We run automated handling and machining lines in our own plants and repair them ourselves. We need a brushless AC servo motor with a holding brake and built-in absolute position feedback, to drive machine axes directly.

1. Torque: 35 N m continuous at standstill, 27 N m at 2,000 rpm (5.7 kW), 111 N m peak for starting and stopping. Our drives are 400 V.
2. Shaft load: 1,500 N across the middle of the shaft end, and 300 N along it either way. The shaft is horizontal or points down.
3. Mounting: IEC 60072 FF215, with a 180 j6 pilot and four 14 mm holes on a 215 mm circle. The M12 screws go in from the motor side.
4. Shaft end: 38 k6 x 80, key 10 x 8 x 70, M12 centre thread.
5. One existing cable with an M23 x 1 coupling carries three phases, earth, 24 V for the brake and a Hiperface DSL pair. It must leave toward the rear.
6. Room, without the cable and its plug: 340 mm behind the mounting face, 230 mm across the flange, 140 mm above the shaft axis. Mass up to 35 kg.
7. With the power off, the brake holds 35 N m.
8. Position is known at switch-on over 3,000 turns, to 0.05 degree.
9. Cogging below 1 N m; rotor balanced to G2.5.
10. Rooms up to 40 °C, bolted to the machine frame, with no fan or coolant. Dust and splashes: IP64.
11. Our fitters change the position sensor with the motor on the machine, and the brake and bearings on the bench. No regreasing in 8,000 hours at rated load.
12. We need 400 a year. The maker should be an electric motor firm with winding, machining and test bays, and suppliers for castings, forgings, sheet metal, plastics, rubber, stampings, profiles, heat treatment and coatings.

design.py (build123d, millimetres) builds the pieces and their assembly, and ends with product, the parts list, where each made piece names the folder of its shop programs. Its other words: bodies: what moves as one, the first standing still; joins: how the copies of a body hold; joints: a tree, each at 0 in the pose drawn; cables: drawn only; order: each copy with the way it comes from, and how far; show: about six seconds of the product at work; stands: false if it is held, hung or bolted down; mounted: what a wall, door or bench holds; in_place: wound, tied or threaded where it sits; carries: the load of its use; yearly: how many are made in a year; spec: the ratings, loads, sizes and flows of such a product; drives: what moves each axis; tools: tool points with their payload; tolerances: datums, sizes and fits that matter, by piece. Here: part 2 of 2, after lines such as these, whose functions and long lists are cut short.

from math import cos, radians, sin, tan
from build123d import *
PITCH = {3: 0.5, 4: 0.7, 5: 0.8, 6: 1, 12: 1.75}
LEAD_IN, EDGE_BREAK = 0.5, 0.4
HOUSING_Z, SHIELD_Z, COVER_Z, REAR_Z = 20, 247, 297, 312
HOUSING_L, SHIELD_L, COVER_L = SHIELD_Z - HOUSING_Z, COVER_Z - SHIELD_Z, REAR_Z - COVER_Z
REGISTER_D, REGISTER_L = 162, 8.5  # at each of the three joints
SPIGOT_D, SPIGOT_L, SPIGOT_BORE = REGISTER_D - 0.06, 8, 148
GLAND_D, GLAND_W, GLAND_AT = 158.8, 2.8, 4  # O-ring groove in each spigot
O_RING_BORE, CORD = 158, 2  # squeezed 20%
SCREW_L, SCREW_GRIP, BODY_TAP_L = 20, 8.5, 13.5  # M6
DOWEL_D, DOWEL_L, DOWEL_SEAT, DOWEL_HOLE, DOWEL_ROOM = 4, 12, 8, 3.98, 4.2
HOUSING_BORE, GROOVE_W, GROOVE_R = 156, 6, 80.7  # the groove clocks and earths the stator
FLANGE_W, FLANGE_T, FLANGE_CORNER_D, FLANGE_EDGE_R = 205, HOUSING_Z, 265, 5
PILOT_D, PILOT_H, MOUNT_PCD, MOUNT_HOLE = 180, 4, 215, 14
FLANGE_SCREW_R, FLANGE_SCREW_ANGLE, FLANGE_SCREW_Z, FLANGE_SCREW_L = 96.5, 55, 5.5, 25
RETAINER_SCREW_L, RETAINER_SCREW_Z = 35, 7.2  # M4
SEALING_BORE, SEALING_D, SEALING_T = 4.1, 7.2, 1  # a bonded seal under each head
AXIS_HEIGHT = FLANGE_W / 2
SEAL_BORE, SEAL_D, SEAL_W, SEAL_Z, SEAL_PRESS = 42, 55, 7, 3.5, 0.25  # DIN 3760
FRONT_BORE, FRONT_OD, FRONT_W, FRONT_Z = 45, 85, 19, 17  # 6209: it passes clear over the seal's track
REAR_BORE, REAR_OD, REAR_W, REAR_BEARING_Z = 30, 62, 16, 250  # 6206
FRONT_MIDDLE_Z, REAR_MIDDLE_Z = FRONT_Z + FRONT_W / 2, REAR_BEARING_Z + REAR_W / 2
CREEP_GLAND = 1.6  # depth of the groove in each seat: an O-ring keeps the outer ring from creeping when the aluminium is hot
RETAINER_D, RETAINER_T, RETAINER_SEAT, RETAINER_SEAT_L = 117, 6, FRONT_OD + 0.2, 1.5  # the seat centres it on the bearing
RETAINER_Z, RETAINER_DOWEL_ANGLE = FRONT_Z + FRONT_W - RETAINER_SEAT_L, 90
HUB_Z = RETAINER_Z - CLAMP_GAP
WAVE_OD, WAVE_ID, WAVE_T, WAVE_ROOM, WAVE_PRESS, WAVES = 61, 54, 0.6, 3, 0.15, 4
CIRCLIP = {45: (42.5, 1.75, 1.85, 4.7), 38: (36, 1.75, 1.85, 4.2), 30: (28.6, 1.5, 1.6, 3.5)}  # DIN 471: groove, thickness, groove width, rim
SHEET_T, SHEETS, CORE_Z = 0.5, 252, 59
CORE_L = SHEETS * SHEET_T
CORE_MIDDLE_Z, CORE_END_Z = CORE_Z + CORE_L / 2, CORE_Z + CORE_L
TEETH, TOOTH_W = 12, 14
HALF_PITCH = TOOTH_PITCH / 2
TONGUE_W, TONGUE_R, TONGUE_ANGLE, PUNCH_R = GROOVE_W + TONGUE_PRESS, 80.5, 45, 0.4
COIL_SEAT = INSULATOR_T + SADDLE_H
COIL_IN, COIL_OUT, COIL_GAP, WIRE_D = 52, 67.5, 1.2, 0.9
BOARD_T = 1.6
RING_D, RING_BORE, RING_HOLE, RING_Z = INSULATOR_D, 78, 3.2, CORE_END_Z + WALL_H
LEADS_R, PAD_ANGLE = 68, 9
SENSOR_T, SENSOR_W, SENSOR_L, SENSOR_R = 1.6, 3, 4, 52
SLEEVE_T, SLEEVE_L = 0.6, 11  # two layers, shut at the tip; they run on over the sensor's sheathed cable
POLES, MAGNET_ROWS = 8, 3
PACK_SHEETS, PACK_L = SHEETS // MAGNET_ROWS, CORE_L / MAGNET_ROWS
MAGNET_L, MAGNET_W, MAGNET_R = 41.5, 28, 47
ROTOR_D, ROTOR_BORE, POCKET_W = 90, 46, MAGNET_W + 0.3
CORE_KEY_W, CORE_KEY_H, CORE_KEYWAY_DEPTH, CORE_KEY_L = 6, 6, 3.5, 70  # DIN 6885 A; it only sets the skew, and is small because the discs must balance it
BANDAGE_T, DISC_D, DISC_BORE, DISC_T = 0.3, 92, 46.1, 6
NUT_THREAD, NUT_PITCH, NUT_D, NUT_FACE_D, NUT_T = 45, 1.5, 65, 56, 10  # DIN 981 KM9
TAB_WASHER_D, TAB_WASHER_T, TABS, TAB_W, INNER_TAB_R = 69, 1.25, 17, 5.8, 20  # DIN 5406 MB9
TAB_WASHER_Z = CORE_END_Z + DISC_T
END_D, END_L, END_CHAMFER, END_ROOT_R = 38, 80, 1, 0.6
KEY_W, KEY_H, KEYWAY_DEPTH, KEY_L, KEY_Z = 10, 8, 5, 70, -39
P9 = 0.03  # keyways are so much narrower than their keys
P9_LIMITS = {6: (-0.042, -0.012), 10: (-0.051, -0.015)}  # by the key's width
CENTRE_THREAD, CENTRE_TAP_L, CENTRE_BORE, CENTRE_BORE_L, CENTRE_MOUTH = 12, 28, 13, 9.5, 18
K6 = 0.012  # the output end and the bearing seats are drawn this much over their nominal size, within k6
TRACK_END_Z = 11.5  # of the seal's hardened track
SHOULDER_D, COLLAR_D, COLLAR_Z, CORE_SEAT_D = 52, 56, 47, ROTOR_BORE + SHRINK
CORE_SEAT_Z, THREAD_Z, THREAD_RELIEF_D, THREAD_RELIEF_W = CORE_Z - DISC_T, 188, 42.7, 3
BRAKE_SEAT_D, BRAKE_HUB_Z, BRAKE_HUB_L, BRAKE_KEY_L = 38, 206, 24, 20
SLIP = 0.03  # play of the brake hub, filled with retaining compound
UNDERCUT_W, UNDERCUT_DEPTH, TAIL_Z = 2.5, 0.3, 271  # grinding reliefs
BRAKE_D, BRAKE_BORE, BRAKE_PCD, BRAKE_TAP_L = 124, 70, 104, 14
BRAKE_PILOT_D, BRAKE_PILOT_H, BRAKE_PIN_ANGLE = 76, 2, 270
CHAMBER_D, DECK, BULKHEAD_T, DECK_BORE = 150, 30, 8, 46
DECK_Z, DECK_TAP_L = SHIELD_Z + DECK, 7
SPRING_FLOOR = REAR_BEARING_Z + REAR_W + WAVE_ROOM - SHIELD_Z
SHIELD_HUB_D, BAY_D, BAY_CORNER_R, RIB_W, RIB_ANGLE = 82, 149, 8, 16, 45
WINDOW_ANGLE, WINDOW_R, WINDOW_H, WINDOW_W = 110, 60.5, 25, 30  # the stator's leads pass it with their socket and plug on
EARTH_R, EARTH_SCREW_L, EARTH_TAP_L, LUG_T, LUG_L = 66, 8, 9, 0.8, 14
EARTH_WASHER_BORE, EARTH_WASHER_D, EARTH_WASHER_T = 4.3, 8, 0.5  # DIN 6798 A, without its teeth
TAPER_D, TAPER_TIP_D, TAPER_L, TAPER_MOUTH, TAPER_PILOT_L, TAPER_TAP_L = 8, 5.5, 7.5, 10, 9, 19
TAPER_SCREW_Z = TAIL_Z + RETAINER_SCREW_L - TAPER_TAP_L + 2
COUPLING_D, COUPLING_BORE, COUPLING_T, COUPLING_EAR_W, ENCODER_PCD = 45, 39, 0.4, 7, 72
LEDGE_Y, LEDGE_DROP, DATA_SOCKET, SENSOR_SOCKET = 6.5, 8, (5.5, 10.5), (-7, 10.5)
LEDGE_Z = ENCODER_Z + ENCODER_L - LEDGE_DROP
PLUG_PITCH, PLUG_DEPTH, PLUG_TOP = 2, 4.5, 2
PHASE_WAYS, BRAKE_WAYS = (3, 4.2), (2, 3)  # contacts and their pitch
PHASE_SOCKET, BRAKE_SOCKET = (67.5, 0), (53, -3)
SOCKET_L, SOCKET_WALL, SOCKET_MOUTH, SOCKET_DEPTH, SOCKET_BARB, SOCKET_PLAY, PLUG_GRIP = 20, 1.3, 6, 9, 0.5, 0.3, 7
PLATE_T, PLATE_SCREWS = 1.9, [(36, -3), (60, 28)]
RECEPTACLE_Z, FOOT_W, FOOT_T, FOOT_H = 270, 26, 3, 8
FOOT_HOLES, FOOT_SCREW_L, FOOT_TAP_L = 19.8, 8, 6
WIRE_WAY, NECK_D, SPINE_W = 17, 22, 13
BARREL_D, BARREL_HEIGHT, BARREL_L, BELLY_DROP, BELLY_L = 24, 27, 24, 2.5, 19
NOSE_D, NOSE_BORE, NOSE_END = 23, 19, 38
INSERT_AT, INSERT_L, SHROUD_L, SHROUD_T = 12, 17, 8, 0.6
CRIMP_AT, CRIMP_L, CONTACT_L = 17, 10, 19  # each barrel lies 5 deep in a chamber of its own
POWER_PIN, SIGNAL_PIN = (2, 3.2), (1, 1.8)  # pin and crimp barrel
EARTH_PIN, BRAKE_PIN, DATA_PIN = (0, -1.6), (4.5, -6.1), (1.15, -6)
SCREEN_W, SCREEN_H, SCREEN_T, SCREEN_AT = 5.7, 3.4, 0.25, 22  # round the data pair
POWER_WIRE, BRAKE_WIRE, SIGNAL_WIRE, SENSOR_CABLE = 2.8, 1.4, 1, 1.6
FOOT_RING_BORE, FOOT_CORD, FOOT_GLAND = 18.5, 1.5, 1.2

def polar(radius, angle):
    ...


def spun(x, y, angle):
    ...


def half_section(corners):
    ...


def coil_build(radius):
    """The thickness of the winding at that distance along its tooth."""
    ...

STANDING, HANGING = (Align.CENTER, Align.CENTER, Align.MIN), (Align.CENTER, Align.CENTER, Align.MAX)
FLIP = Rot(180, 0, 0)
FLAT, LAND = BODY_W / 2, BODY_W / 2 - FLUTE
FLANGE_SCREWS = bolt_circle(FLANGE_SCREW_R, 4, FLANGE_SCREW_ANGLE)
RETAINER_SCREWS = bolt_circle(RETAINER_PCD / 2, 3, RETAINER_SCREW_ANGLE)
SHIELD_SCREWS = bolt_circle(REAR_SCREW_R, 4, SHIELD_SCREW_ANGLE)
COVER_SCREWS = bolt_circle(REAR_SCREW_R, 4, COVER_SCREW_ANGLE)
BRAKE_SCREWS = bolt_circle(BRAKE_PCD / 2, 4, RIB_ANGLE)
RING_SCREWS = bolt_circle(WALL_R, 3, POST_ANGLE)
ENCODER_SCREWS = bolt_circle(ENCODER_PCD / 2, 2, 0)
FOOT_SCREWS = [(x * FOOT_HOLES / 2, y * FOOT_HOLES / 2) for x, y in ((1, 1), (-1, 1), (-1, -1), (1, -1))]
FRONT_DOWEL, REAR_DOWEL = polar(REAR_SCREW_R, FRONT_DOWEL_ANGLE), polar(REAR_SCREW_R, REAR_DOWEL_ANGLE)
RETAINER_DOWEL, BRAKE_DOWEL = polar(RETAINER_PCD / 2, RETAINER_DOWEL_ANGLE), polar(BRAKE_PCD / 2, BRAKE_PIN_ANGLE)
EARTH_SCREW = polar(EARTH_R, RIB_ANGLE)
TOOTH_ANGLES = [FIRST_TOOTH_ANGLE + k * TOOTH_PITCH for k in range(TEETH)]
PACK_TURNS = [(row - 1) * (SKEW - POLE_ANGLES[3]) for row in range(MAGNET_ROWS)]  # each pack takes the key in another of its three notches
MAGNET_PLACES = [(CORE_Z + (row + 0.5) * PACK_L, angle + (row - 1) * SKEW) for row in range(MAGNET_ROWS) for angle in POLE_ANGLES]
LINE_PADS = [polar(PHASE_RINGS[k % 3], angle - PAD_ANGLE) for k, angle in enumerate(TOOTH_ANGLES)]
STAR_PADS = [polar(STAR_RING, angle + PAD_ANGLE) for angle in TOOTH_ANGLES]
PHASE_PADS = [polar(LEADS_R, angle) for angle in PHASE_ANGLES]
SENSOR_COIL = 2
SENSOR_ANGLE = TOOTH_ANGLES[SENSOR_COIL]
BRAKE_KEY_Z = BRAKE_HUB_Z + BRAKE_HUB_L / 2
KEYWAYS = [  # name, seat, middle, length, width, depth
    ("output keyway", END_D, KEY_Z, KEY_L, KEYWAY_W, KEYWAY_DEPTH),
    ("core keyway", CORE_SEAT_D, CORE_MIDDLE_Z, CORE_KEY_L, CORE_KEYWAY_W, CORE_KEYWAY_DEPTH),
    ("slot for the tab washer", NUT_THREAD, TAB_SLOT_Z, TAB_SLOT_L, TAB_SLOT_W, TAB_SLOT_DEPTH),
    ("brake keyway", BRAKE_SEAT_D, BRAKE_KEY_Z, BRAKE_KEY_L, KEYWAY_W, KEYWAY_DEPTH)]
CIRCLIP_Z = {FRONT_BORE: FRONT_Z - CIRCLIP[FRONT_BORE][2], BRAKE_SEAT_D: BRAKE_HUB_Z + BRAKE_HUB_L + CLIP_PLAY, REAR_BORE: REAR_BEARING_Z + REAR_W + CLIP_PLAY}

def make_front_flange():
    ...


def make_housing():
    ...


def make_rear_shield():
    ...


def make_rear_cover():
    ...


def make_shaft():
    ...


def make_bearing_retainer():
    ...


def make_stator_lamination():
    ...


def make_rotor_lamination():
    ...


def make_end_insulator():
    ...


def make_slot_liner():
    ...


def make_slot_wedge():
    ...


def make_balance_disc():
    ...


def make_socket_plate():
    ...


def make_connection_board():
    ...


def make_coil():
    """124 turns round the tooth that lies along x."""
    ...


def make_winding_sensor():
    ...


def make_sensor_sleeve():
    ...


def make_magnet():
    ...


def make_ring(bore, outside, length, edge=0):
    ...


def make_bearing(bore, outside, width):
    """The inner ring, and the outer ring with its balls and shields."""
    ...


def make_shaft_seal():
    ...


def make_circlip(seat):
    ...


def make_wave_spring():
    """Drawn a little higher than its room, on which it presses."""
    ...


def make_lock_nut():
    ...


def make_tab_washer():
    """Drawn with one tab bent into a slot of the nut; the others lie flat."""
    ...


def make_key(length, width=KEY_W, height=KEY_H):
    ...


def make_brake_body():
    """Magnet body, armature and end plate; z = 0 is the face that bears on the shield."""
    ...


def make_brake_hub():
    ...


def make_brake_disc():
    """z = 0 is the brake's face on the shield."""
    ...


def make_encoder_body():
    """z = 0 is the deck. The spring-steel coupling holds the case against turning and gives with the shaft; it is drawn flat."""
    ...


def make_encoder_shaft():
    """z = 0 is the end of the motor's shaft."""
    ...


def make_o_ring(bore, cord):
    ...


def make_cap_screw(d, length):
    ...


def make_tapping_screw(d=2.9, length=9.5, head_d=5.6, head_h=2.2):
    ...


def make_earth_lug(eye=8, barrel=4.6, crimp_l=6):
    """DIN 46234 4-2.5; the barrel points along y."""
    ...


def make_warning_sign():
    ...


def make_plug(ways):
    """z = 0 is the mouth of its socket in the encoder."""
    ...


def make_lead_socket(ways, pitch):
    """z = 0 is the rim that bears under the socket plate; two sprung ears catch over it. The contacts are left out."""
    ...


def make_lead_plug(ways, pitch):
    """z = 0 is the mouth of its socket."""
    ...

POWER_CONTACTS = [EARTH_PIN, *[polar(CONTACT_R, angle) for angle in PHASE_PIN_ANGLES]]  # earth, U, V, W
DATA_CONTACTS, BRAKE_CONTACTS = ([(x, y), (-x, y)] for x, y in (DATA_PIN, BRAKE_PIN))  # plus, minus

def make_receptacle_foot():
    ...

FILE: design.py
def make_receptacle_elbow():
    barrel_plane = Plane.YZ.shift_origin((0, 0, BARREL_HEIGHT))
    back, top = BARREL_D / 2 + 0.3, BARREL_HEIGHT + BARREL_D / 2 + 0.3
    mitre = Plane((0, 0, BARREL_HEIGHT), z_dir=(1, 0, 1))
    with BuildPart() as barrel:
        with BuildSketch(barrel_plane):
            Circle(BARREL_D / 2)
        extrude(amount=BARREL_L, both=True)
        chamfer(barrel.edges().group_by(Axis.X)[-1], 0.8)
        split(bisect_by=mitre)
    with BuildPart() as spine:  # the flat back that runs up the neck and along the barrel
        with BuildSketch(Plane.XZ):
            Polygon((-back, FOOT_H), (0, FOOT_H), (0, BARREL_HEIGHT), (BARREL_L - 3, BARREL_HEIGHT), (BARREL_L - 3, top), (-back, top), align=None)
        extrude(amount=SPINE_W / 2, both=True)
        fillet(spine.edges().filter_by_position(Axis.Z, FOOT_H + 1, top + 1).filter_by(lambda e: e.center().X < 1 - back or e.center().Z > top - 1), 1.5)
    with BuildPart() as elbow:
        with Locations((0, 0, FOOT_H)):
            Cylinder(NECK_D / 2, top, align=STANDING)
            Cylinder(NOSE_BORE / 2, FOOT_H - FOOT_T, align=HANGING)
        split(bisect_by=mitre, keep=Keep.BOTTOM)
        with BuildSketch(Plane.XZ) as swivel, Locations((0, FOOT_H)):  # the domed swivel collar
            Rectangle(FOOT_W / 2, 8, align=Align.MIN)
            fillet(swivel.vertices().sort_by_distance((FOOT_W, top, 0))[0], 6)
        revolve()
        add([barrel.part, spine.part])
        with Locations((BARREL_L / 2, 0, BARREL_HEIGHT)):  # a small pad on each side of the barrel
            Box(6, BARREL_D + 0.6, 8)
        with BuildSketch(barrel_plane), Locations((0, -BELLY_DROP)):  # the belly under the barrel
            Circle(NECK_D / 2)
        extrude(amount=BELLY_L)
        with Locations(*FOOT_SCREWS):
            Cylinder(3.1, 18, align=STANDING, mode=Mode.SUBTRACT)
        Cylinder(WIRE_WAY / 2, BARREL_HEIGHT + 2, align=STANDING, mode=Mode.SUBTRACT)
        with BuildSketch(barrel_plane.offset(-4)):
            Circle(NOSE_BORE / 2)
        extrude(amount=NOSE_END, mode=Mode.SUBTRACT)
    return elbow.part


def make_receptacle_nose():
    with BuildPart() as nose:
        length = NOSE_END - BARREL_L
        revolve(half_section([(NOSE_BORE, 0), (NOSE_D, 0, LEAD_IN), (NOSE_D, length, 0.8), (NOSE_BORE, length, 0.3)]))
        with PolarLocations(NOSE_D / 2, 3, 90):  # the flats of the quick lock
            Box(1.2, NOSE_D / 2, length, align=STANDING, mode=Mode.SUBTRACT)
    return nose.part


def make_data_screen():
    with BuildPart() as screen:
        with BuildSketch(), Locations((0, DATA_PIN[1])):
            SlotOverall(SCREEN_W, SCREEN_H)
            SlotOverall(SCREEN_W - 2 * SCREEN_T, SCREEN_H - 2 * SCREEN_T, mode=Mode.SUBTRACT)
        extrude(amount=CRIMP_AT + CONTACT_L - SCREEN_AT)
    return screen.part


def make_receptacle_insert():
    """Only the pins and the data pair's screen come through its front wall, inside a shroud that lines the shell."""
    with BuildPart() as insert:
        Cylinder(NOSE_BORE / 2, INSERT_L + SHROUD_L, align=STANDING)
        with BuildSketch(Plane.XY.offset(INSERT_L)):
            Circle(NOSE_BORE / 2 - SHROUD_T)
            with PolarLocations(NOSE_BORE / 2, 1, 55):  # key
                Rectangle(4, 2, mode=Mode.SUBTRACT)
        extrude(amount=SHROUD_L, mode=Mode.SUBTRACT)
        for places, (pin, barrel) in ((POWER_CONTACTS, POWER_PIN), (DATA_CONTACTS + BRAKE_CONTACTS, SIGNAL_PIN)):
            with Locations(*places), Locations(FLIP):
                CounterBoreHole(pin / 2, barrel / 2, CRIMP_AT + CRIMP_L - INSERT_AT)
        with Locations((0, 0, SCREEN_AT - INSERT_AT)):
            add(make_data_screen(), mode=Mode.SUBTRACT)
    return insert.part


def make_contact(pin, barrel):
    with BuildPart() as contact:
        revolve(half_section([(0, 0), (barrel, 0), (barrel, CRIMP_L), (pin, CRIMP_L), (pin, CONTACT_L, pin / 4), (0, CONTACT_L)]))
    return contact.part


# Places

MOTOR = Location(Plane((0, 0, AXIS_HEIGHT), x_dir=(0, 1, 0), z_dir=(1, 0, 0)))
ON_TOP = Pos(RECEPTACLE_Z, 0, AXIS_HEIGHT + FLAT)
BANDAGE_L = CORE_L - PACK_L + MAGNET_L
SENSOR_SEAT = (Rot(0, 0, SENSOR_ANGLE) * Pos(SENSOR_R, 0, CORE_END_Z + COIL_SEAT + coil_build(SENSOR_R))
               * Rot(0, 90 - HALF_PITCH, 0) * Pos(-SENSOR_T / 2 - SLEEVE_T, 0, 0))


def at(z, place=(0, 0), turn=0):
    return MOTOR * Pos(*place, z) * Rot(0, 0, turn)


def on_plate(place=(0, 0), height=0):
    return at(DECK_Z + height, spun(*place, WINDOW_ANGLE), WINDOW_ANGLE)


def in_barrel(along, place=(0, 0)):
    return at(RECEPTACLE_Z + along, (place[0], FLAT + BARREL_HEIGHT + place[1]))


if __name__ == "__main__":
    stator_lamination, rotor_lamination, insulator, liner, coil = make_stator_lamination(), make_rotor_lamination(), make_end_insulator(), make_slot_liner(), make_coil()
    magnet, balance_disc, wedge, dowel = make_magnet(), make_balance_disc(), make_slot_wedge(), make_ring(0, DOWEL_D, DOWEL_L, 0.3)
    front_inner, front_outer = make_bearing(FRONT_BORE, FRONT_OD, FRONT_W)
    rear_inner, rear_outer = make_bearing(REAR_BORE, REAR_OD, REAR_W)
    body_screw, flange_screw, ring_screw = make_cap_screw(6, SCREW_L), make_cap_screw(5, FLANGE_SCREW_L), make_tapping_screw()
    long_screw, small_screw, sealing_washer = make_cap_screw(4, RETAINER_SCREW_L), make_cap_screw(3, FOOT_SCREW_L), make_ring(SEALING_BORE, SEALING_D, SEALING_T)
    o_ring, power_contact, signal_contact = make_o_ring(O_RING_BORE, CORD), make_contact(*POWER_PIN), make_contact(*SIGNAL_PIN)
    assembly = Compound(children=[
        at(0) * make_front_flange(),  # Front flange-1
        at(HOUSING_Z) * make_housing(),  # Housing-1
        at(SHIELD_Z) * make_rear_shield(),  # Rear shield-1
        at(COVER_Z) * make_rear_cover(),  # Rear cover-1
        *[at(z) * o_ring for z in (HOUSING_Z + GLAND_AT, SHIELD_Z - GLAND_AT, COVER_Z - GLAND_AT)],  # Spigot O-ring
        at(HOUSING_Z + DOWEL_SEAT - DOWEL_L, FRONT_DOWEL) * dowel,  # Dowel-1
        at(SHIELD_Z - DOWEL_SEAT, REAR_DOWEL) * dowel,  # Dowel-2
        at(HUB_Z - DOWEL_SEAT, RETAINER_DOWEL) * dowel,  # Dowel-3
        *[at(FLANGE_SCREW_Z, place) * FLIP * flange_screw for place in FLANGE_SCREWS],  # Flange screw, thread lock
        *[at(SHIELD_Z + SCREW_GRIP, place) * body_screw for place in SHIELD_SCREWS],  # Shield screw, thread lock
        *[at(COVER_Z + SCREW_GRIP, place) * body_screw for place in COVER_SCREWS],  # Cover screw, thread lock
        Pos(CORE_MIDDLE_Z, 0, AXIS_HEIGHT + FLAT) * make_warning_sign(),  # Warning sign-1
        *[at(CORE_Z + k * SHEET_T) * stator_lamination for k in range(SHEETS)],  # Stator lamination
        at(CORE_Z, turn=2 * TONGUE_ANGLE) * FLIP * insulator,  # End insulator-1
        at(CORE_END_Z) * insulator,  # End insulator-2
        *[at(CORE_MIDDLE_Z, turn=angle - HALF_PITCH) * liner for angle in TOOTH_ANGLES],  # Slot liner
        *[at(CORE_MIDDLE_Z, turn=angle) * coil for angle in TOOTH_ANGLES],  # Coil
        *[at(CORE_MIDDLE_Z, turn=angle - HALF_PITCH) * wedge for angle in TOOTH_ANGLES],  # Slot wedge
        MOTOR * SENSOR_SEAT * make_sensor_sleeve(),  # Sensor sleeve-1
        MOTOR * SENSOR_SEAT * Pos(0, 0, SLEEVE_T) * make_winding_sensor(),  # Winding sensor-1
        at(RING_Z) * make_connection_board(),  # Connection board-1
        *[at(RING_Z + BOARD_T, place) * ring_screw for place in RING_SCREWS],  # Board screw
        at(0) * make_shaft(),  # Shaft-1
        at(KEY_Z, (0, END_D / 2 - KEYWAY_DEPTH)) * make_key(KEY_L),  # Output key-1
        *[at(z) * balance_disc for z in (CORE_SEAT_Z, CORE_END_Z)],  # Balance disc
        at(CORE_MIDDLE_Z, (0, CORE_SEAT_D / 2 - CORE_KEYWAY_DEPTH)) * make_key(CORE_KEY_L, CORE_KEY_W, CORE_KEY_H),  # Core key-1
        *[at(CORE_Z + k * SHEET_T, turn=PACK_TURNS[k // PACK_SHEETS]) * rotor_lamination for k in range(SHEETS)],  # Rotor lamination
        at(TAB_WASHER_Z) * make_tab_washer(),  # Tab washer-1
        at(TAB_WASHER_Z + TAB_WASHER_T) * make_lock_nut(),  # Lock nut-1
        *[at(z, turn=angle) * magnet for z, angle in MAGNET_PLACES],  # Rotor magnet
        at(CORE_MIDDLE_Z - BANDAGE_L / 2) * make_ring(2 * MAGNET_R, 2 * (MAGNET_R + BANDAGE_T), BANDAGE_L),  # Rotor bandage-1
        at(SEAL_Z) * make_shaft_seal(),  # Shaft seal-1
        at(FRONT_Z - CIRCLIP[FRONT_BORE][1]) * make_circlip(FRONT_BORE),  # Front circlip-1
        at(FRONT_Z) * front_inner,  # Front bearing inner ring-1
        at(FRONT_Z) * front_outer,  # Front bearing outer ring-1
        at(RETAINER_Z) * make_bearing_retainer(),  # Bearing retainer-1
        at(FRONT_MIDDLE_Z) * make_o_ring(FRONT_OD, CORD),  # Front seat O-ring-1
        *[at(RETAINER_SCREW_Z, place) * sealing_washer for place in RETAINER_SCREWS],  # Bonded washer
        *[at(RETAINER_SCREW_Z, place) * FLIP * long_screw for place in RETAINER_SCREWS],  # Retainer screw, thread lock
        at(BRAKE_KEY_Z, (0, BRAKE_SEAT_D / 2 - KEYWAY_DEPTH)) * make_key(BRAKE_KEY_L),  # Brake key-1
        at(BRAKE_HUB_Z) * make_brake_hub(),  # Brake hub-1
        at(SHIELD_Z) * make_brake_disc(),  # Brake disc-1
        at(SHIELD_Z) * make_brake_body(),  # Brake body-1
        at(CIRCLIP_Z[BRAKE_SEAT_D]) * make_circlip(BRAKE_SEAT_D),  # Hub circlip-1
        *[at(SHIELD_Z + SCREW_GRIP, place) * body_screw for place in BRAKE_SCREWS],  # Brake screw, thread lock
        at(REAR_BEARING_Z) * rear_inner,  # Rear bearing inner ring-1
        at(REAR_BEARING_Z) * rear_outer,  # Rear bearing outer ring-1
        at(CIRCLIP_Z[REAR_BORE]) * make_circlip(REAR_BORE),  # Rear circlip-1
        at(SHIELD_Z + SPRING_FLOOR - WAVE_ROOM / 2) * make_wave_spring(),  # Wave spring-1
        at(REAR_MIDDLE_Z) * make_o_ring(REAR_OD, CORD),  # Rear seat O-ring-1
        at(DECK_Z) * make_encoder_body(),  # Encoder body-1
        at(TAIL_Z) * make_encoder_shaft(),  # Encoder shaft-1
        at(TAPER_SCREW_Z) * long_screw,  # Taper screw, thread lock-1
        *[at(DECK_Z + PLATE_T, place) * small_screw for place in ENCODER_SCREWS],  # Encoder screw, thread lock
        at(LEDGE_Z, DATA_SOCKET) * make_plug(4),  # Data plug-1
        at(LEDGE_Z, SENSOR_SOCKET) * make_plug(2),  # Sensor plug-1
        on_plate() * make_socket_plate(),  # Socket plate-1
        *[on_plate(place, PLATE_T) * small_screw for place in PLATE_SCREWS],  # Plate screw, thread lock
        on_plate(PHASE_SOCKET) * make_lead_socket(*PHASE_WAYS),  # Phase socket-1
        on_plate(PHASE_SOCKET, SOCKET_MOUTH) * make_lead_plug(*PHASE_WAYS),  # Phase plug-1
        on_plate(BRAKE_SOCKET) * make_lead_socket(*BRAKE_WAYS),  # Brake socket-1
        on_plate(BRAKE_SOCKET, SOCKET_MOUTH) * make_lead_plug(*BRAKE_WAYS),  # Brake plug-1
        at(DECK_Z, EARTH_SCREW, RIB_ANGLE) * make_earth_lug(),  # Earth lug-1
        at(DECK_Z + LUG_T, EARTH_SCREW) * make_ring(EARTH_WASHER_BORE, EARTH_WASHER_D, EARTH_WASHER_T),  # Earth lock washer-1
        at(DECK_Z + LUG_T + EARTH_WASHER_T, EARTH_SCREW) * make_cap_screw(4, EARTH_SCREW_L),  # Earth screw-1
        ON_TOP * Pos(0, 0, FOOT_GLAND / 2) * make_o_ring(FOOT_RING_BORE, FOOT_CORD),  # Receptacle O-ring-1
        ON_TOP * make_receptacle_foot(),  # Receptacle base-1
        *[ON_TOP * Pos(*place, FOOT_T) * small_screw for place in FOOT_SCREWS],  # Receptacle screw, thread lock
        ON_TOP * make_receptacle_elbow(),  # Receptacle elbow-1
        in_barrel(BARREL_L) * make_receptacle_nose(),  # Receptacle nose-1
        in_barrel(INSERT_AT) * make_receptacle_insert(),  # Receptacle insert-1
        in_barrel(SCREEN_AT) * make_data_screen(),  # Data screen-1
        *[in_barrel(CRIMP_AT, place) * power_contact for place in POWER_CONTACTS],  # Power contact
        *[in_barrel(CRIMP_AT, place) * signal_contact for place in DATA_CONTACTS + BRAKE_CONTACTS],  # Signal contact
    ])


# Wiring

AFT, FORE, UP = (0, 0, 1), (0, 0, -1), (0, 1, 0)


def lead(d, colour, *stations):
    """A wire through stations (point, direction) in the pieces' axes."""
    return {"d": d, "finish": colour, "through": [["frame", [z, x, y + AXIS_HEIGHT], [w, u, v]] for (x, y, z), (u, v, w) in stations]}


def by_window(x, y, z):
    return (*spun(x, y, WINDOW_ANGLE), z)


def pins(place, ways, pitch):
    return [(place[0], place[1] + (k - (ways - 1) / 2) * pitch) for k in range(ways)]


def loop(start, end, height):
    """Slack that leaves toward the cover and turns back."""
    crown = ((start[0] + end[0]) / 2, (start[1] + end[1]) / 2, start[2] + height)
    return [(start, AFT), (crown, (end[0] - start[0], end[1] - start[1], 0)), (end, FORE)]


def up_to(contact):
    """Up the receptacle's neck, round its elbow and into a contact's chamber."""
    x, y = contact
    neck_x, neck_z = 0.8 * x, RECEPTACLE_Z - 0.8 * y
    return [((neck_x, CHAMBER_D / 2, neck_z), UP), ((neck_x, FLAT + BARREL_HEIGHT - INSERT_AT, neck_z), UP),
            *[((x, FLAT + BARREL_HEIGHT + y, RECEPTACLE_Z + along), AFT) for along in (INSERT_AT, CRIMP_AT)]]


def wiring():
    ring_top, coil_seat, plug_top = RING_Z + BOARD_T, CORE_END_Z + COIL_SEAT, LEDGE_Z + PLUG_TOP
    socket_back, plug_back = DECK_Z + SOCKET_MOUTH - SOCKET_L, DECK_Z + SOCKET_MOUTH + PLUG_GRIP
    wires = []
    # both ends of each coil
    for angle, line_pad, star_pad in zip(TOOTH_ANGLES, LINE_PADS, STAR_PADS):
        along, across = spun(*line_pad, -angle)
        along = max(along, COIL_IN + WIRE_D / 2)
        wires.append(lead(WIRE_D, "copper", ((*spun(along, across, angle), coil_seat + coil_build(along) - WIRE_D), AFT), ((*line_pad, RING_Z), AFT), ((*line_pad, ring_top), AFT)))
        wires.append(lead(WIRE_D, "copper", ((*spun(COIL_IN, TOOTH_W / 2, angle), coil_seat + coil_build(COIL_IN) + WIRE_D / 3), (*polar(-1, angle), 0)),
                          ((*star_pad, RING_Z), AFT), ((*star_pad, ring_top), AFT)))
    # phases: from the board past the brake to their socket, and from its plug in a loop to the receptacle
    for k, (pin, contact, colour) in enumerate(zip(pins(PHASE_SOCKET, *PHASE_WAYS), POWER_CONTACTS[1:], ("brown", "black", "grey"))):
        wires.append(lead(POWER_WIRE, f"{colour} plastic", ((*PHASE_PADS[k], ring_top), AFT), (by_window(*pin, SHIELD_Z), AFT), (by_window(*pin, socket_back), AFT)))
        wires.append(lead(POWER_WIRE, f"{colour} plastic", *loop(by_window(*pin, plug_back), (contact[0] + 1, 57 - 4 * k, DECK_Z + 6), 12), *up_to(contact)))
    # earth
    wires.append(lead(POWER_WIRE, "green plastic", ((*spun(EARTH_R, LUG_L, RIB_ANGLE), DECK_Z + 2.4), (*polar(1, RIB_ANGLE + 90), 0)),
                      ((20, 62, DECK_Z + 2), (-1, 0.1, -0.2)), *up_to(EARTH_PIN)))
    # brake
    for pin, contact, colour in zip(pins(BRAKE_SOCKET, *BRAKE_WAYS), BRAKE_CONTACTS, ("red", "blue")):
        wires.append(lead(BRAKE_WIRE, f"{colour} plastic", (by_window(pin[0] + 4, pin[1] - 4, SHIELD_Z), AFT), (by_window(*pin, socket_back), AFT)))
        wires.append(lead(BRAKE_WIRE, f"{colour} plastic", *loop(by_window(*pin, plug_back), (contact[0], 70, DECK_Z + 4), 7), *up_to(contact)))
    # encoder
    for side, contact, colour in zip((1, -1), DATA_CONTACTS, ("yellow", "white")):
        start = (DATA_SOCKET[0] + side * PLUG_PITCH / 2, DATA_SOCKET[1], plug_top)
        wires.append(lead(SIGNAL_WIRE, f"{colour} plastic", (start, AFT), ((start[0] + 3, 21, plug_top + 8), (0.3, 1, 0)), ((start[0] + 6, 60, plug_top + 4), (-0.4, 1, -0.5)),
                          ((contact[0], 67, DECK_Z + 5), FORE), *up_to(contact)))
    # winding sensor: two cores in one sheath
    along_sleeve = [((SENSOR_SEAT * Pos(0, 0, z)).position, SENSOR_SEAT.z_axis.direction) for z in (SLEEVE_T + SENSOR_L, SLEEVE_L)]
    wires.append(lead(SENSOR_CABLE, "white plastic", *along_sleeve, ((*polar(LEADS_R + 0.8, SENSOR_ANGLE), ring_top + 2), AFT), (by_window(LEADS_R - 1, 10, SHIELD_Z), AFT),
                      *loop(by_window(BRAKE_SOCKET[0], 10, DECK_Z), (*SENSOR_SOCKET, plug_top), 26)))
    return wires


def copies(name, count):
    return [f"{name}-{k + 1}" for k in range(count)]


def from_rear(travel, *names):
    return {"put": list(names), "from": [1, 0, 0], "travel": travel}


def from_front(travel, *names):
    return {"put": list(names), "from": [-1, 0, 0], "travel": travel}


def from_above(travel, *names):
    return {"put": list(names), "from": [0, 0, 1], "travel": travel}


def stacked(sheets):
    """Laminations go onto a keyed mandrel, which takes them one way only."""
    return [{"put": sheets[:1]}, *[from_rear(1, sheet) for sheet in sheets[1:]]]


def faces(band, *places):
    """Plane faces (radius, z) that are held within the band."""
    return [{"at": [0, -radius, z], "place": band} for radius, z in places]


def keyway(seat, middle, length, width, depth):
    """A keyway's width, P9, gauged from one round end to the other."""
    return [{"at": [0, seat / 2 - depth + 1, middle + end * length / 2], "size": [P9 + limit for limit in P9_LIMITS[round(width)]]} for end in (1, -1)]


def gland(z):
    """The root of a spigot's O-ring groove, ISO 3601-2."""
    return {"at": [0, GLAND_D / 2, z], "size": "h9", "ra": 1.6}


def made(folder, material, finish, **more):
    return {"folder": folder, "material": material, "finish": finish, **more}


def bought(name, material, finish, grams, **more):
    return {"bought": name, "material": material, "finish": finish, "grams": grams, **more}


STATOR_STACK, ROTOR_STACK = copies("Stator lamination", SHEETS), copies("Rotor lamination", SHEETS)
ROTOR_PACKS = {f"rotor pack {row + 1}": ROTOR_STACK[row * PACK_SHEETS:(row + 1) * PACK_SHEETS] for row in range(MAGNET_ROWS)}
COILS, LINERS, WEDGES, MAGNETS = copies("Coil", TEETH), copies("Slot liner", TEETH), copies("Slot wedge", TEETH), copies("Rotor magnet", POLES * MAGNET_ROWS)
RECEPTACLE = "M23 hybrid angled swivel receptacle with leads, 4 x 30 A 630 V, 2 brake contacts and a screened data pair"
BRAKE = "spring-applied holding brake 24 V 26 W, 40 N m"
ENCODER = "enclosed optical motor encoder, Hiperface DSL, 20 bit a turn, 4096 turns, 0.03 deg, PT1000 input, 7 to 12 V, 115 C"
GREASE = "high-temperature polyurea and ester grease, -40 to 160 C"
FRONT_BEARING, REAR_BEARING = f"ball bearing 6209-2Z C3, 45x85x19, {GREASE}", f"ball bearing 6206-2Z C3, 30x62x16, {GREASE}"

product = {
    "name": "AC servo motor",
    "yearly": 400,
    "pieces": {
        "Front flange": made("front_flange", "aluminium 6061-T6", "aluminium"),
        "Housing": made("housing", "aluminium 6063-T6", "black paint"),
        "Rear shield": made("rear_shield", "aluminium 6061-T6", "black paint"),
        "Rear cover": made("rear_cover", "aluminium 6061-T6", "black paint"),
        "Shaft": made("shaft", "steel C45", "steel", threads=[
            {"male": False, "d": CENTRE_THREAD, "pitch": PITCH[CENTRE_THREAD], "from": [0, 0, CENTRE_BORE_L - END_L], "to": [0, 0, CENTRE_TAP_L - END_L]},
            {"male": False, "d": 4, "pitch": PITCH[4], "from": [0, 0, TAIL_Z - TAPER_PILOT_L], "to": [0, 0, TAIL_Z - TAPER_TAP_L]},
            {"male": True, "d": NUT_THREAD, "pitch": NUT_PITCH, "from": [0, 0, BRAKE_HUB_Z], "to": [0, 0, THREAD_Z + THREAD_RELIEF_W]}]),
        "Bearing retainer": made("bearing_retainer", "structural steel S355", "zinc steel"),
        "Stator lamination": made("stator_lamination", "electrical steel M400-50A", "steel"),  # insulated on both faces with bonding varnish
        "Rotor lamination": made("rotor_lamination", "electrical steel M400-50A", "steel"),  # with the same varnish
        "End insulator": made("end_insulator", "PPS-GF40", "#c9b48a plastic"),
        "Slot liner": made("slot_liner", "PET and aramid laminate", "white plastic", flexible=True),  # polyester film between aramid papers, for 155 C
        "Balance disc": made("balance_disc", "aluminium 6061-T6", "aluminium"),
        "Slot wedge": made("slot_wedge", "PPSU", "#d9a441 plastic"),
        "Socket plate": made("socket_plate", "galvanised steel DX51D", "zinc steel"),
        "Connection board": made("connection_board", "FR4", "green plastic"),  # the Tg 170 grade, varnished with the winding
        "Coil": bought("enamelled copper wire 0.85 mm, class 200, 124 turns", "copper", "copper", 203),  # the wire is bought, and needle wound on the tooth
        "Rotor magnet": bought("NdFeB N38UH loaf magnet 41.5 x 28 x 5.6", "NdFeB", "nickel", 43),
        "Rotor bandage": bought("glass-fibre banding tape 0.3 mm, resin impregnated", "glass fibre", "#d8c890 plastic", 21),  # the tape is bought, and wound on
        "Winding sensor": bought("PT1000 temperature sensor in a ceramic case, with a double-insulated ETFE cable, 4 kV", "ceramic", "white plastic", 0.07),
        "Sensor sleeve": bought("two-layer polyester and aramid shrink cap, wall 0.6, class F, reinforced insulation, 4 kV", "PET", "white plastic", 0.1),
        "Front bearing inner ring": bought(FRONT_BEARING, "bearing steel 100Cr6", "steel", 125),
        "Front bearing outer ring": bought(FRONT_BEARING, "bearing steel 100Cr6", "steel", 290),
        "Rear bearing inner ring": bought(REAR_BEARING, "bearing steel 100Cr6", "steel", 60),
        "Rear bearing outer ring": bought(REAR_BEARING, "bearing steel 100Cr6", "steel", 140),
        "Shaft seal": bought("radial shaft seal DIN 3760 A 42x55x7", "rubber FKM", "black rubber", 12),
        "Front circlip": bought("circlip DIN 471 45x1.75", "spring steel", "blackened steel", 7.5, flexible=True),
        "Hub circlip": bought("circlip DIN 471 38x1.75", "spring steel", "blackened steel", 5.6, flexible=True),
        "Rear circlip": bought("circlip DIN 471 30x1.5", "spring steel", "blackened steel", 3.3, flexible=True),
        "Wave spring": bought("wave spring washer 61x54x0.6, free height 4.6, 160 N at 3 mm", "spring steel", "blackened steel", 3, flexible=True),
        "Lock nut": bought("shaft nut DIN 981 KM9 M45x1.5", "steel C45", "steel", 120,
                           threads=[{"male": False, "d": NUT_THREAD, "pitch": NUT_PITCH, "from": [0, 0, 0], "to": [0, 0, NUT_T]}]),
        "Tab washer": bought("tab washer DIN 5406 MB9", "steel DC01", "steel", 15),
        "Core key": bought("parallel key DIN 6885 A 6x6x70", "steel C45", "steel", 19),
        "Output key": bought("parallel key DIN 6885 A 10x8x70", "steel C45", "steel", 42),
        "Brake key": bought("parallel key DIN 6885 A 10x8x20", "steel C45", "steel", 11),
        "Brake body": bought(BRAKE, "steel", "zinc steel", 1980,
                             threads=[{"male": False, "d": 6, "pitch": PITCH[6], "from": [*place, 0], "to": [*place, -BRAKE_TAP_L]} for place in BRAKE_SCREWS]),
        "Brake disc": bought(BRAKE, "phenolic laminate", "dark grey plastic", 60),
        "Brake hub": bought(BRAKE, "steel", "blackened steel", 345),
        "Encoder body": bought(ENCODER, "aluminium", "aluminium", 65),
        "Encoder shaft": bought(ENCODER, "stainless steel 303", "steel", 12),
        "Data plug": bought("keyed crimp plug, pitch 2, 4 ways, 125 C", "PBT-GF30 V0", "white plastic", 0.3),
        "Sensor plug": bought("keyed crimp plug, pitch 2, 2 ways, 125 C", "PBT-GF30 V0", "white plastic", 0.2),
        "Phase socket": bought("keyed panel socket, pitch 4.2, 3 ways, 20 A 600 V, 125 C", "PBT-GF30 V0", "black plastic", 3.5),
        "Phase plug": bought("keyed crimp plug, pitch 4.2, 3 ways, 20 A 600 V, 125 C", "PBT-GF30 V0", "black plastic", 2),
        "Brake socket": bought("keyed panel socket, pitch 3, 2 ways, 5 A 250 V, 125 C", "PBT-GF30 V0", "black plastic", 1.4),
        "Brake plug": bought("keyed crimp plug, pitch 3, 2 ways, 5 A 250 V, 125 C", "PBT-GF30 V0", "black plastic", 0.6),
        "Earth lug": bought("ring terminal DIN 46234 4-2.5", "copper", "tin", 1),
        "Warning sign": bought("hot-surface sign ISO 7010 W017, printed aluminium 0.5 mm, adhesive for 150 C", "aluminium", "yellow plastic", 1.1),
        "Earth lock washer": bought("serrated lock washer DIN 6798 A 4.3", "spring steel", "zinc steel", 0.14),
        "Bonded washer": bought("bonded seal washer 4.1x7.2x1, steel with an FKM lip", "steel", "zinc steel", 0.2),
        "Receptacle base": bought(RECEPTACLE, "zinc", "black paint", 14),
        "Receptacle elbow": bought(RECEPTACLE, "zinc", "black paint", 70),
        "Receptacle nose": bought(RECEPTACLE, "brass", "nickel", 14),
        "Receptacle insert": bought(RECEPTACLE, "PA6-GF30 V0", "black plastic", 6),
        "Power contact": bought(RECEPTACLE, "brass", "gold", 0.9),
        "Signal contact": bought(RECEPTACLE, "brass", "gold", 0.3),
        "Data screen": bought(RECEPTACLE, "brass", "nickel", 0.4),
        "Front seat O-ring": {"bought": f"ORING {FRONT_OD}x{CORD}", "material": "rubber FKM"},
        "Rear seat O-ring": {"bought": f"ORING {REAR_OD}x{CORD}", "material": "rubber FKM"},
        "Spigot O-ring": {"bought": f"ORING {O_RING_BORE}x{CORD}", "material": "rubber FKM"},
        "Receptacle O-ring": {"bought": f"ORING {FOOT_RING_BORE}x{FOOT_CORD}", "material": "rubber FKM"},
        "Dowel": {"bought": f"ISO2338 {DOWEL_D}x{DOWEL_L}"},
        "Flange screw, thread lock": {"bought": f"ISO4762 M5x{FLANGE_SCREW_L}", "finish": "zinc steel"},
        **{name: {"bought": f"ISO4762 M4x{RETAINER_SCREW_L}", "finish": "zinc steel"} for name in ("Retainer screw, thread lock", "Taper screw, thread lock")},
        **{name: {"bought": f"ISO4762 M6x{SCREW_L}", "finish": "zinc steel"} for name in ("Shield screw, thread lock", "Brake screw, thread lock", "Cover screw, thread lock")},
        **{name: {"bought": f"ISO4762 M3x{FOOT_SCREW_L}", "finish": "blackened steel"}
           for name in ("Receptacle screw, thread lock", "Encoder screw, thread lock", "Plate screw, thread lock")},
        "Earth screw": {"bought": f"ISO4762 M4x{EARTH_SCREW_L}"},
        "Board screw": {"bought": "TAPPING 2.9x9.5"},
    },
    "bodies": {
        "frame": ["Front flange-1"],
        "rotor": ["Shaft-1", "Output key-1", "Core key-1", *copies("Balance disc", 2), *ROTOR_STACK, "Tab washer-1", "Lock nut-1", *MAGNETS, "Rotor bandage-1",
                  "Front circlip-1", "Front bearing inner ring-1", "Brake key-1", "Brake hub-1", "Brake disc-1", "Hub circlip-1", "Rear bearing inner ring-1", "Rear circlip-1",
                  "Encoder shaft-1", "Taper screw, thread lock-1"],
    },
    "joins": [
        *[[a, b, "glue"] for stack in (STATOR_STACK, *ROTOR_PACKS.values()) for a, b in zip(stack[1:], stack)],  # baked bonding varnish
        *[[sheet, "Housing-1", "glue"] for sheet in STATOR_STACK],  # epoxy cured at 110 C: the housing shrinks onto it, and still presses when hot
        ["End insulator-1", STATOR_STACK[0], "glue"], ["End insulator-2", STATOR_STACK[-1], "glue"],
        *[[coil, insulator, "tie"] for coil in COILS for insulator in copies("End insulator", 2)],
        *[[liner, coil, "glue"] for liner, coil in zip(LINERS, COILS)],  # impregnating resin
        *[[wedge, liner, "glue"] for wedge, liner in zip(WEDGES, LINERS)],  # the same resin
        ["Sensor sleeve-1", COILS[SENSOR_COIL], "glue"], ["Winding sensor-1", "Sensor sleeve-1", "glue"],  # shrunk on, and filled with the same resin
        *[[sheet, "Shaft-1", "press"] for sheet in ROTOR_STACK],
        *[[name, "Shaft-1", "glue"] for name in (*copies("Balance disc", 2), "Brake hub-1")],  # retaining compound for 180 C
        *[[magnet, ROTOR_STACK[k // POLES * PACK_SHEETS + PACK_SHEETS // 2], "glue"] for k, magnet in enumerate(MAGNETS)],  # each to its whole pack
        *[["Rotor bandage-1", magnet, "glue"] for magnet in MAGNETS],
        *[[key, "Shaft-1", "press"] for key in ("Output key-1", "Core key-1", "Brake key-1")],  # P9 on h9, nearly always tight; the hubs keep them in
        *[[name, "Shaft-1", "press"] for name in ("Front bearing inner ring-1", "Rear bearing inner ring-1")],
        ["Shaft seal-1", "Front flange-1", "press"],
        ["Warning sign-1", "Housing-1", "glue"],
        *[[dowel, "Housing-1", "press"] for dowel in copies("Dowel", 2)], ["Dowel-3", "Front flange-1", "press"],
        *[[f"{name} socket-1", "Socket plate-1", "snap"] for name in ("Phase", "Brake")],
        *[[f"{name} plug-1", f"{name} socket-1", "press"] for name in ("Phase", "Brake")],  # the grip of the contacts and a latch
        *[[f"{name} plug-1", "Encoder body-1", "press"] for name in ("Data", "Sensor")],  # likewise
    ],
    "joints": [{"name": "shaft", "type": "hinge", "on": "frame", "moves": "rotor", "at": [0, 0, AXIS_HEIGHT], "axis": [1, 0, 0]}],
    "drives": [{"joint": "shaft", "by": [STATOR_STACK[SHEETS // 2], "Rotor bandage-1"], "rated": 27, "peak": 111, "speed": 12000, "brake": True}],
    "tools": [{"on": "Shaft-1", "at": [-END_L / 2, 0, AXIS_HEIGHT], "payload_kg": 150}],
    # All rails come from the drive in its cabinet, whose stop button and safe torque off cut the first two, through the M23 receptacle:
    #   U, V, W   inverter, 400 V, 10.8 A rated, 14 A at stall, 53 A peak: three 2.5 mm2 leads, over the phase plug to the connection board, which links the coils in star
    #   brake     the drive's brake output, 24 V, 1.1 A: two 0.5 mm2 leads, over the brake plug to the brake's coil
    #   encoder   the drive's Hiperface DSL input, 7 to 12 V, 0.15 A, with the data on the same two wires: a twisted 0.14 mm2 pair to the data plug
    #   sensor    1 mA from the encoder, which reads the PT1000: a sheathed pair to the sensor plug; sheath and cap part it safely from the winding, IEC 61800-5-1
    #   earth     2.5 mm2 to a screw of its own in the rear shield; bare joint faces carry it on to housing, flange and cover, and the tongues to each sheet of the core
    # The fuses and the current limit are the drive's, and it trips on the PT1000. Coil ends are enamelled wire, the other leads ETFE for 600 V and 150 C.
    "cables": wiring(),
    "order": [
        {"group": "sensor", "steps": [{"put": ["Sensor sleeve-1"]}, {"put": ["Winding sensor-1"], "from": (MOTOR * SENSOR_SEAT).z_axis.direction, "travel": 15}]},
        {"group": "stator", "steps": [
            *stacked(STATOR_STACK),
            from_front(10, "End insulator-1"), from_rear(10, "End insulator-2"), from_rear(151, *LINERS),
            {"put": COILS, "in_place": "wound"}, from_rear(161, *WEDGES),
            from_rear(15, "@sensor"), from_rear(10, "Connection board-1"), from_rear(15, *copies("Board screw", 3)),
            from_rear(10, "Phase socket-1")]},  # it stands on its three short leads, which are soldered to the board
        {"group": "wound housing", "steps": [{"put": ["Housing-1"]}, from_front(196, "@stator"), from_front(15, "Dowel-1"), from_rear(15, "Dowel-2")]},
        *[{"group": pack, "steps": stacked(sheets)} for pack, sheets in ROTOR_PACKS.items()],
        {"group": "rotor", "steps": [
            {"put": ["Shaft-1"]}, from_rear(226, "Balance disc-1"), from_above(40, "Core key-1"),
            *[from_rear(221, f"@{pack}") for pack in ROTOR_PACKS],  # at 170 C, onto the shaft from dry ice: the tightest pair has 0.03 of play
            *[from_rear(95, name) for name in ("Balance disc-2", "Tab washer-1", "Lock nut-1")],  # 120 N m; the tab is bent once the nut is tight
            *[{"put": [magnet], "from": [0, *polar(1, angle)], "travel": 20} for magnet, (_, angle) in zip(MAGNETS, MAGNET_PLACES)],
            {"put": ["Rotor bandage-1"], "in_place": "wound"},
            from_above(40, "Brake key-1"), from_rear(70, "Brake hub-1"), from_rear(50, "Hub circlip-1"),  # then balanced to G2.5, by drilling the discs
            from_rear(30, "Rear bearing inner ring-1", "Rear bearing outer ring-1"), from_rear(15, "Rear circlip-1"), from_front(130, "Bearing retainer-1"),
            from_front(125, "Front bearing inner ring-1", "Front bearing outer ring-1"), from_front(105, "Front circlip-1")]},
        {"group": "insert", "steps": [
            {"put": ["Receptacle insert-1"]}, from_rear(20, "Data screen-1"), from_front(30, *copies("Power contact", 4), *copies("Signal contact", 4))]},  # crimped to their leads
        {"group": "elbow", "steps": [{"put": ["Receptacle elbow-1"]}, from_rear(20, "Receptacle nose-1"), from_rear(30, "@insert")]},

        # The shield is wired on the bench; the receptacle's plugs and lug pass the wire way one by one
        {"group": "shield", "steps": [
            {"put": ["Rear shield-1"]}, from_front(15, "Spigot O-ring-2"), from_front(35, "Wave spring-1"), from_front(25, "Rear seat O-ring-1"),
            from_front(50, "Brake body-1", "Brake disc-1", "Brake socket-1"), from_rear(70, *copies("Brake screw, thread lock", 4)),
            # Base and elbow come as one, and the elbow is swivelled aside for the two rear screws
            from_above(10, "Receptacle O-ring-1"), from_above(10, "Receptacle base-1"), from_above(20, *copies("Receptacle screw, thread lock", 4)), from_above(20, "@elbow"),
            from_rear(30, "Earth lug-1"), from_rear(30, "Earth lock washer-1"), from_rear(35, "Earth screw-1")]},
        {"group": "cover", "steps": [{"put": ["Rear cover-1"]}, from_front(15, "Spigot O-ring-3")]},
        {"put": ["Front flange-1"]}, from_rear(35, "Shaft seal-1"), from_rear(15, "Front seat O-ring-1", "Spigot O-ring-1", "Dowel-3"),
        from_rear(125, "@rotor"),  # drive end down, so that the retainer lies on its bearing; a fitting sleeve on the shaft end spares the seal's lip
        from_front(15, *copies("Bonded washer", 3)), from_front(50, *copies("Retainer screw, thread lock", 3)),  # 2.5 N m
        from_rear(266, "@wound housing"), from_front(40, *copies("Flange screw, thread lock", 4)),  # on a guide, against the magnets' pull
        from_rear(65, "@shield"), from_rear(70, *copies("Shield screw, thread lock", 4)),  # the shaft is turned until the brake's splines meet
        from_rear(45, "Encoder body-1", "Encoder shaft-1"), from_rear(50, "Taper screw, thread lock-1"), from_rear(35, *copies("Encoder screw, thread lock", 2)),
        from_rear(30, "Socket plate-1"), from_rear(35, *copies("Plate screw, thread lock", 2)),  # it snaps over both sockets, which came through the window
        from_rear(25, "Phase plug-1", "Brake plug-1", "Data plug-1", "Sensor plug-1"),
        # Zero: with the brake lifted, 10 A from U to V and W pulls the rotor onto a pole, and that angle is stored in the encoder
        from_rear(30, "@cover"), from_rear(35, *copies("Cover screw, thread lock", 4)), from_above(20, "Output key-1"),
        from_above(10, "Warning sign-1"),
    ],
    "show": [{"move": {"shaft": 90}, "seconds": 0.8}, {"move": {"shaft": 180}, "seconds": 0.8}, {"move": {"shaft": -90}, "seconds": 1.4},
             {"move": {"shaft": 1080}, "seconds": 3, "steady": True}],
    # The plane faces named here set the bearing's clamp, the wave spring's room, the circlips' play and the encoder's seat
    "tolerances": {
        "Front flange": {"general": "ISO 2768-mK", "datums": [[0, FLAT - 2, FLANGE_T], [0, SPIGOT_D / 2, FLANGE_T + 1]], "features": [
            {"at": [0, PILOT_D / 2, -PILOT_H / 2], "size": [-0.011, 0.014], "position": 0.06},  # j6
            {"at": [0, SPIGOT_D / 2, FLANGE_T + 1], "size": "js7"}, gland(FLANGE_T + GLAND_AT), {"at": [0, 0, SEAL_Z + SEAL_W / 2], "size": "H8"},
            {"at": [0, 0, FRONT_Z + 3], "size": "JS7", "position": 0.04, "ra": 0.8}, {"at": [0, FRONT_OD / 2 + CREEP_GLAND, FRONT_MIDDLE_Z], "size": "H9"},
            *faces(0.03, (FRONT_OD / 2 - 2, FRONT_Z), (FRONT_OD / 2 + 4, HUB_Z))]},
        "Bearing retainer": {"general": "ISO 2768-fH", "datums": [[0, 2 - FRONT_OD / 2, RETAINER_SEAT_L]], "features": faces(0.05, (RETAINER_SEAT / 2 + 4, 0))},
        "Housing": {"general": "ISO 2768-mK", "datums": [[0, FLAT - 2, 0], [0, REGISTER_D / 2, GLAND_AT]], "features": [
            {"at": [0, 0, GLAND_AT], "size": "H7"}, {"at": [0, 0, CORE_MIDDLE_Z - HOUSING_Z], "size": "H8", "position": 0.1},
            {"at": [0, 0, HOUSING_L - GLAND_AT], "size": "H7", "position": 0.1}, *faces(0.1, (FLAT - 2, HOUSING_L)),
            *[{"at": [*spun(TONGUE_R - 0.5, side * GROOVE_W / 2, TONGUE_ANGLE), CORE_MIDDLE_Z - HOUSING_Z], "place": 0.02} for side in (1, -1)]]},
        "Rear shield": {"general": "ISO 2768-mK", "datums": [[0, FLAT - 2, 0], [0, SPIGOT_D / 2, -1]], "features": [
            {"at": [0, SPIGOT_D / 2, -1], "size": "js7"}, gland(-GLAND_AT), {"at": [0, 0, SPRING_FLOOR - 5], "size": "H7", "position": 0.04, "ra": 0.8},
            {"at": [0, REAR_OD / 2 + CREEP_GLAND, REAR_MIDDLE_Z - SHIELD_Z], "size": "H9"}, {"at": [0, BRAKE_PILOT_D / 2, BRAKE_PILOT_H / 2], "size": "H8"},
            {"at": [0, REGISTER_D / 2, SHIELD_L - GLAND_AT], "size": "H7"}, *faces(0.1, (REAR_OD / 2 - 2, SPRING_FLOOR), (ENCODER_PCD / 2, DECK))]},
        "Rear cover": {"general": "ISO 2768-mK", "features": [{"at": [0, SPIGOT_D / 2, -1], "size": "js7"}, gland(-GLAND_AT)]},
        "Shaft": {"general": "ISO 2768-mK", "datums": [[0, FRONT_BORE / 2 + 2, FRONT_Z + FRONT_W], [0, (FRONT_BORE + K6) / 2, FRONT_MIDDLE_Z]], "features": [
            {"at": [0, -(END_D + K6) / 2, -END_L / 2], "size": [-0.01, 0.006], "ra": 0.8},  # k6
            {"at": [0, -SEAL_BORE / 2, TRACK_END_Z / 2], "size": "h8", "ra": 0.4},
            {"at": [0, -(FRONT_BORE + K6) / 2, FRONT_MIDDLE_Z], "size": [-0.01, 0.006], "ra": 0.4},  # k6
            {"at": [0, -(REAR_BORE + K6) / 2, REAR_MIDDLE_Z], "size": [-0.01, 0.003], "ra": 0.4},  # k6
            {"at": [0, -CORE_SEAT_D / 2, CORE_MIDDLE_Z], "size": "h5"}, {"at": [0, (SLIP - BRAKE_SEAT_D) / 2, BRAKE_KEY_Z], "size": "js7"},
            *[end for name, *sizes in KEYWAYS if "keyway" in name for end in keyway(*sizes)],
            *faces(0.04, *[(seat / 2 - 0.4, z + wall) for seat, z in CIRCLIP_Z.items() for wall in (0, CIRCLIP[seat][2])]),
            *faces(0.05, (BRAKE_SEAT_D / 2 + 1, BRAKE_HUB_Z), (REAR_BORE / 2 + 2, REAR_BEARING_Z)), *faces(0.1, (TAPER_MOUTH, TAIL_Z))]},
        "Rotor lamination": {"general": "ISO 2768-fH", "features": [{"at": [ROTOR_BORE / 2, 0, SHEET_T / 2], "size": [-0.038, 0.038]}]},
    },
    "carries": [{"on": ["Output key-1"], "newtons": 1500}],
    "stands": False,
    "mounted": ["Front flange-1"],
    "spec": {
        "size": [END_L + REAR_Z, FLANGE_W, 227], "grams": 32000,
        "mates": [["Front flange-1", f"PCD {MOUNT_PCD}"], ["Shaft-1", f"M{CENTRE_THREAD}"]],
        "volts": 400, "watts": 5700, "ip": 64, "rpm": 2000, "celsius": [-15, 100], "ambient": 100,  # the housing and the air in it, at rated load in a room of 40 C
        "loads": [{"joint": "shaft", "newton_metres": 111}],
    },
}
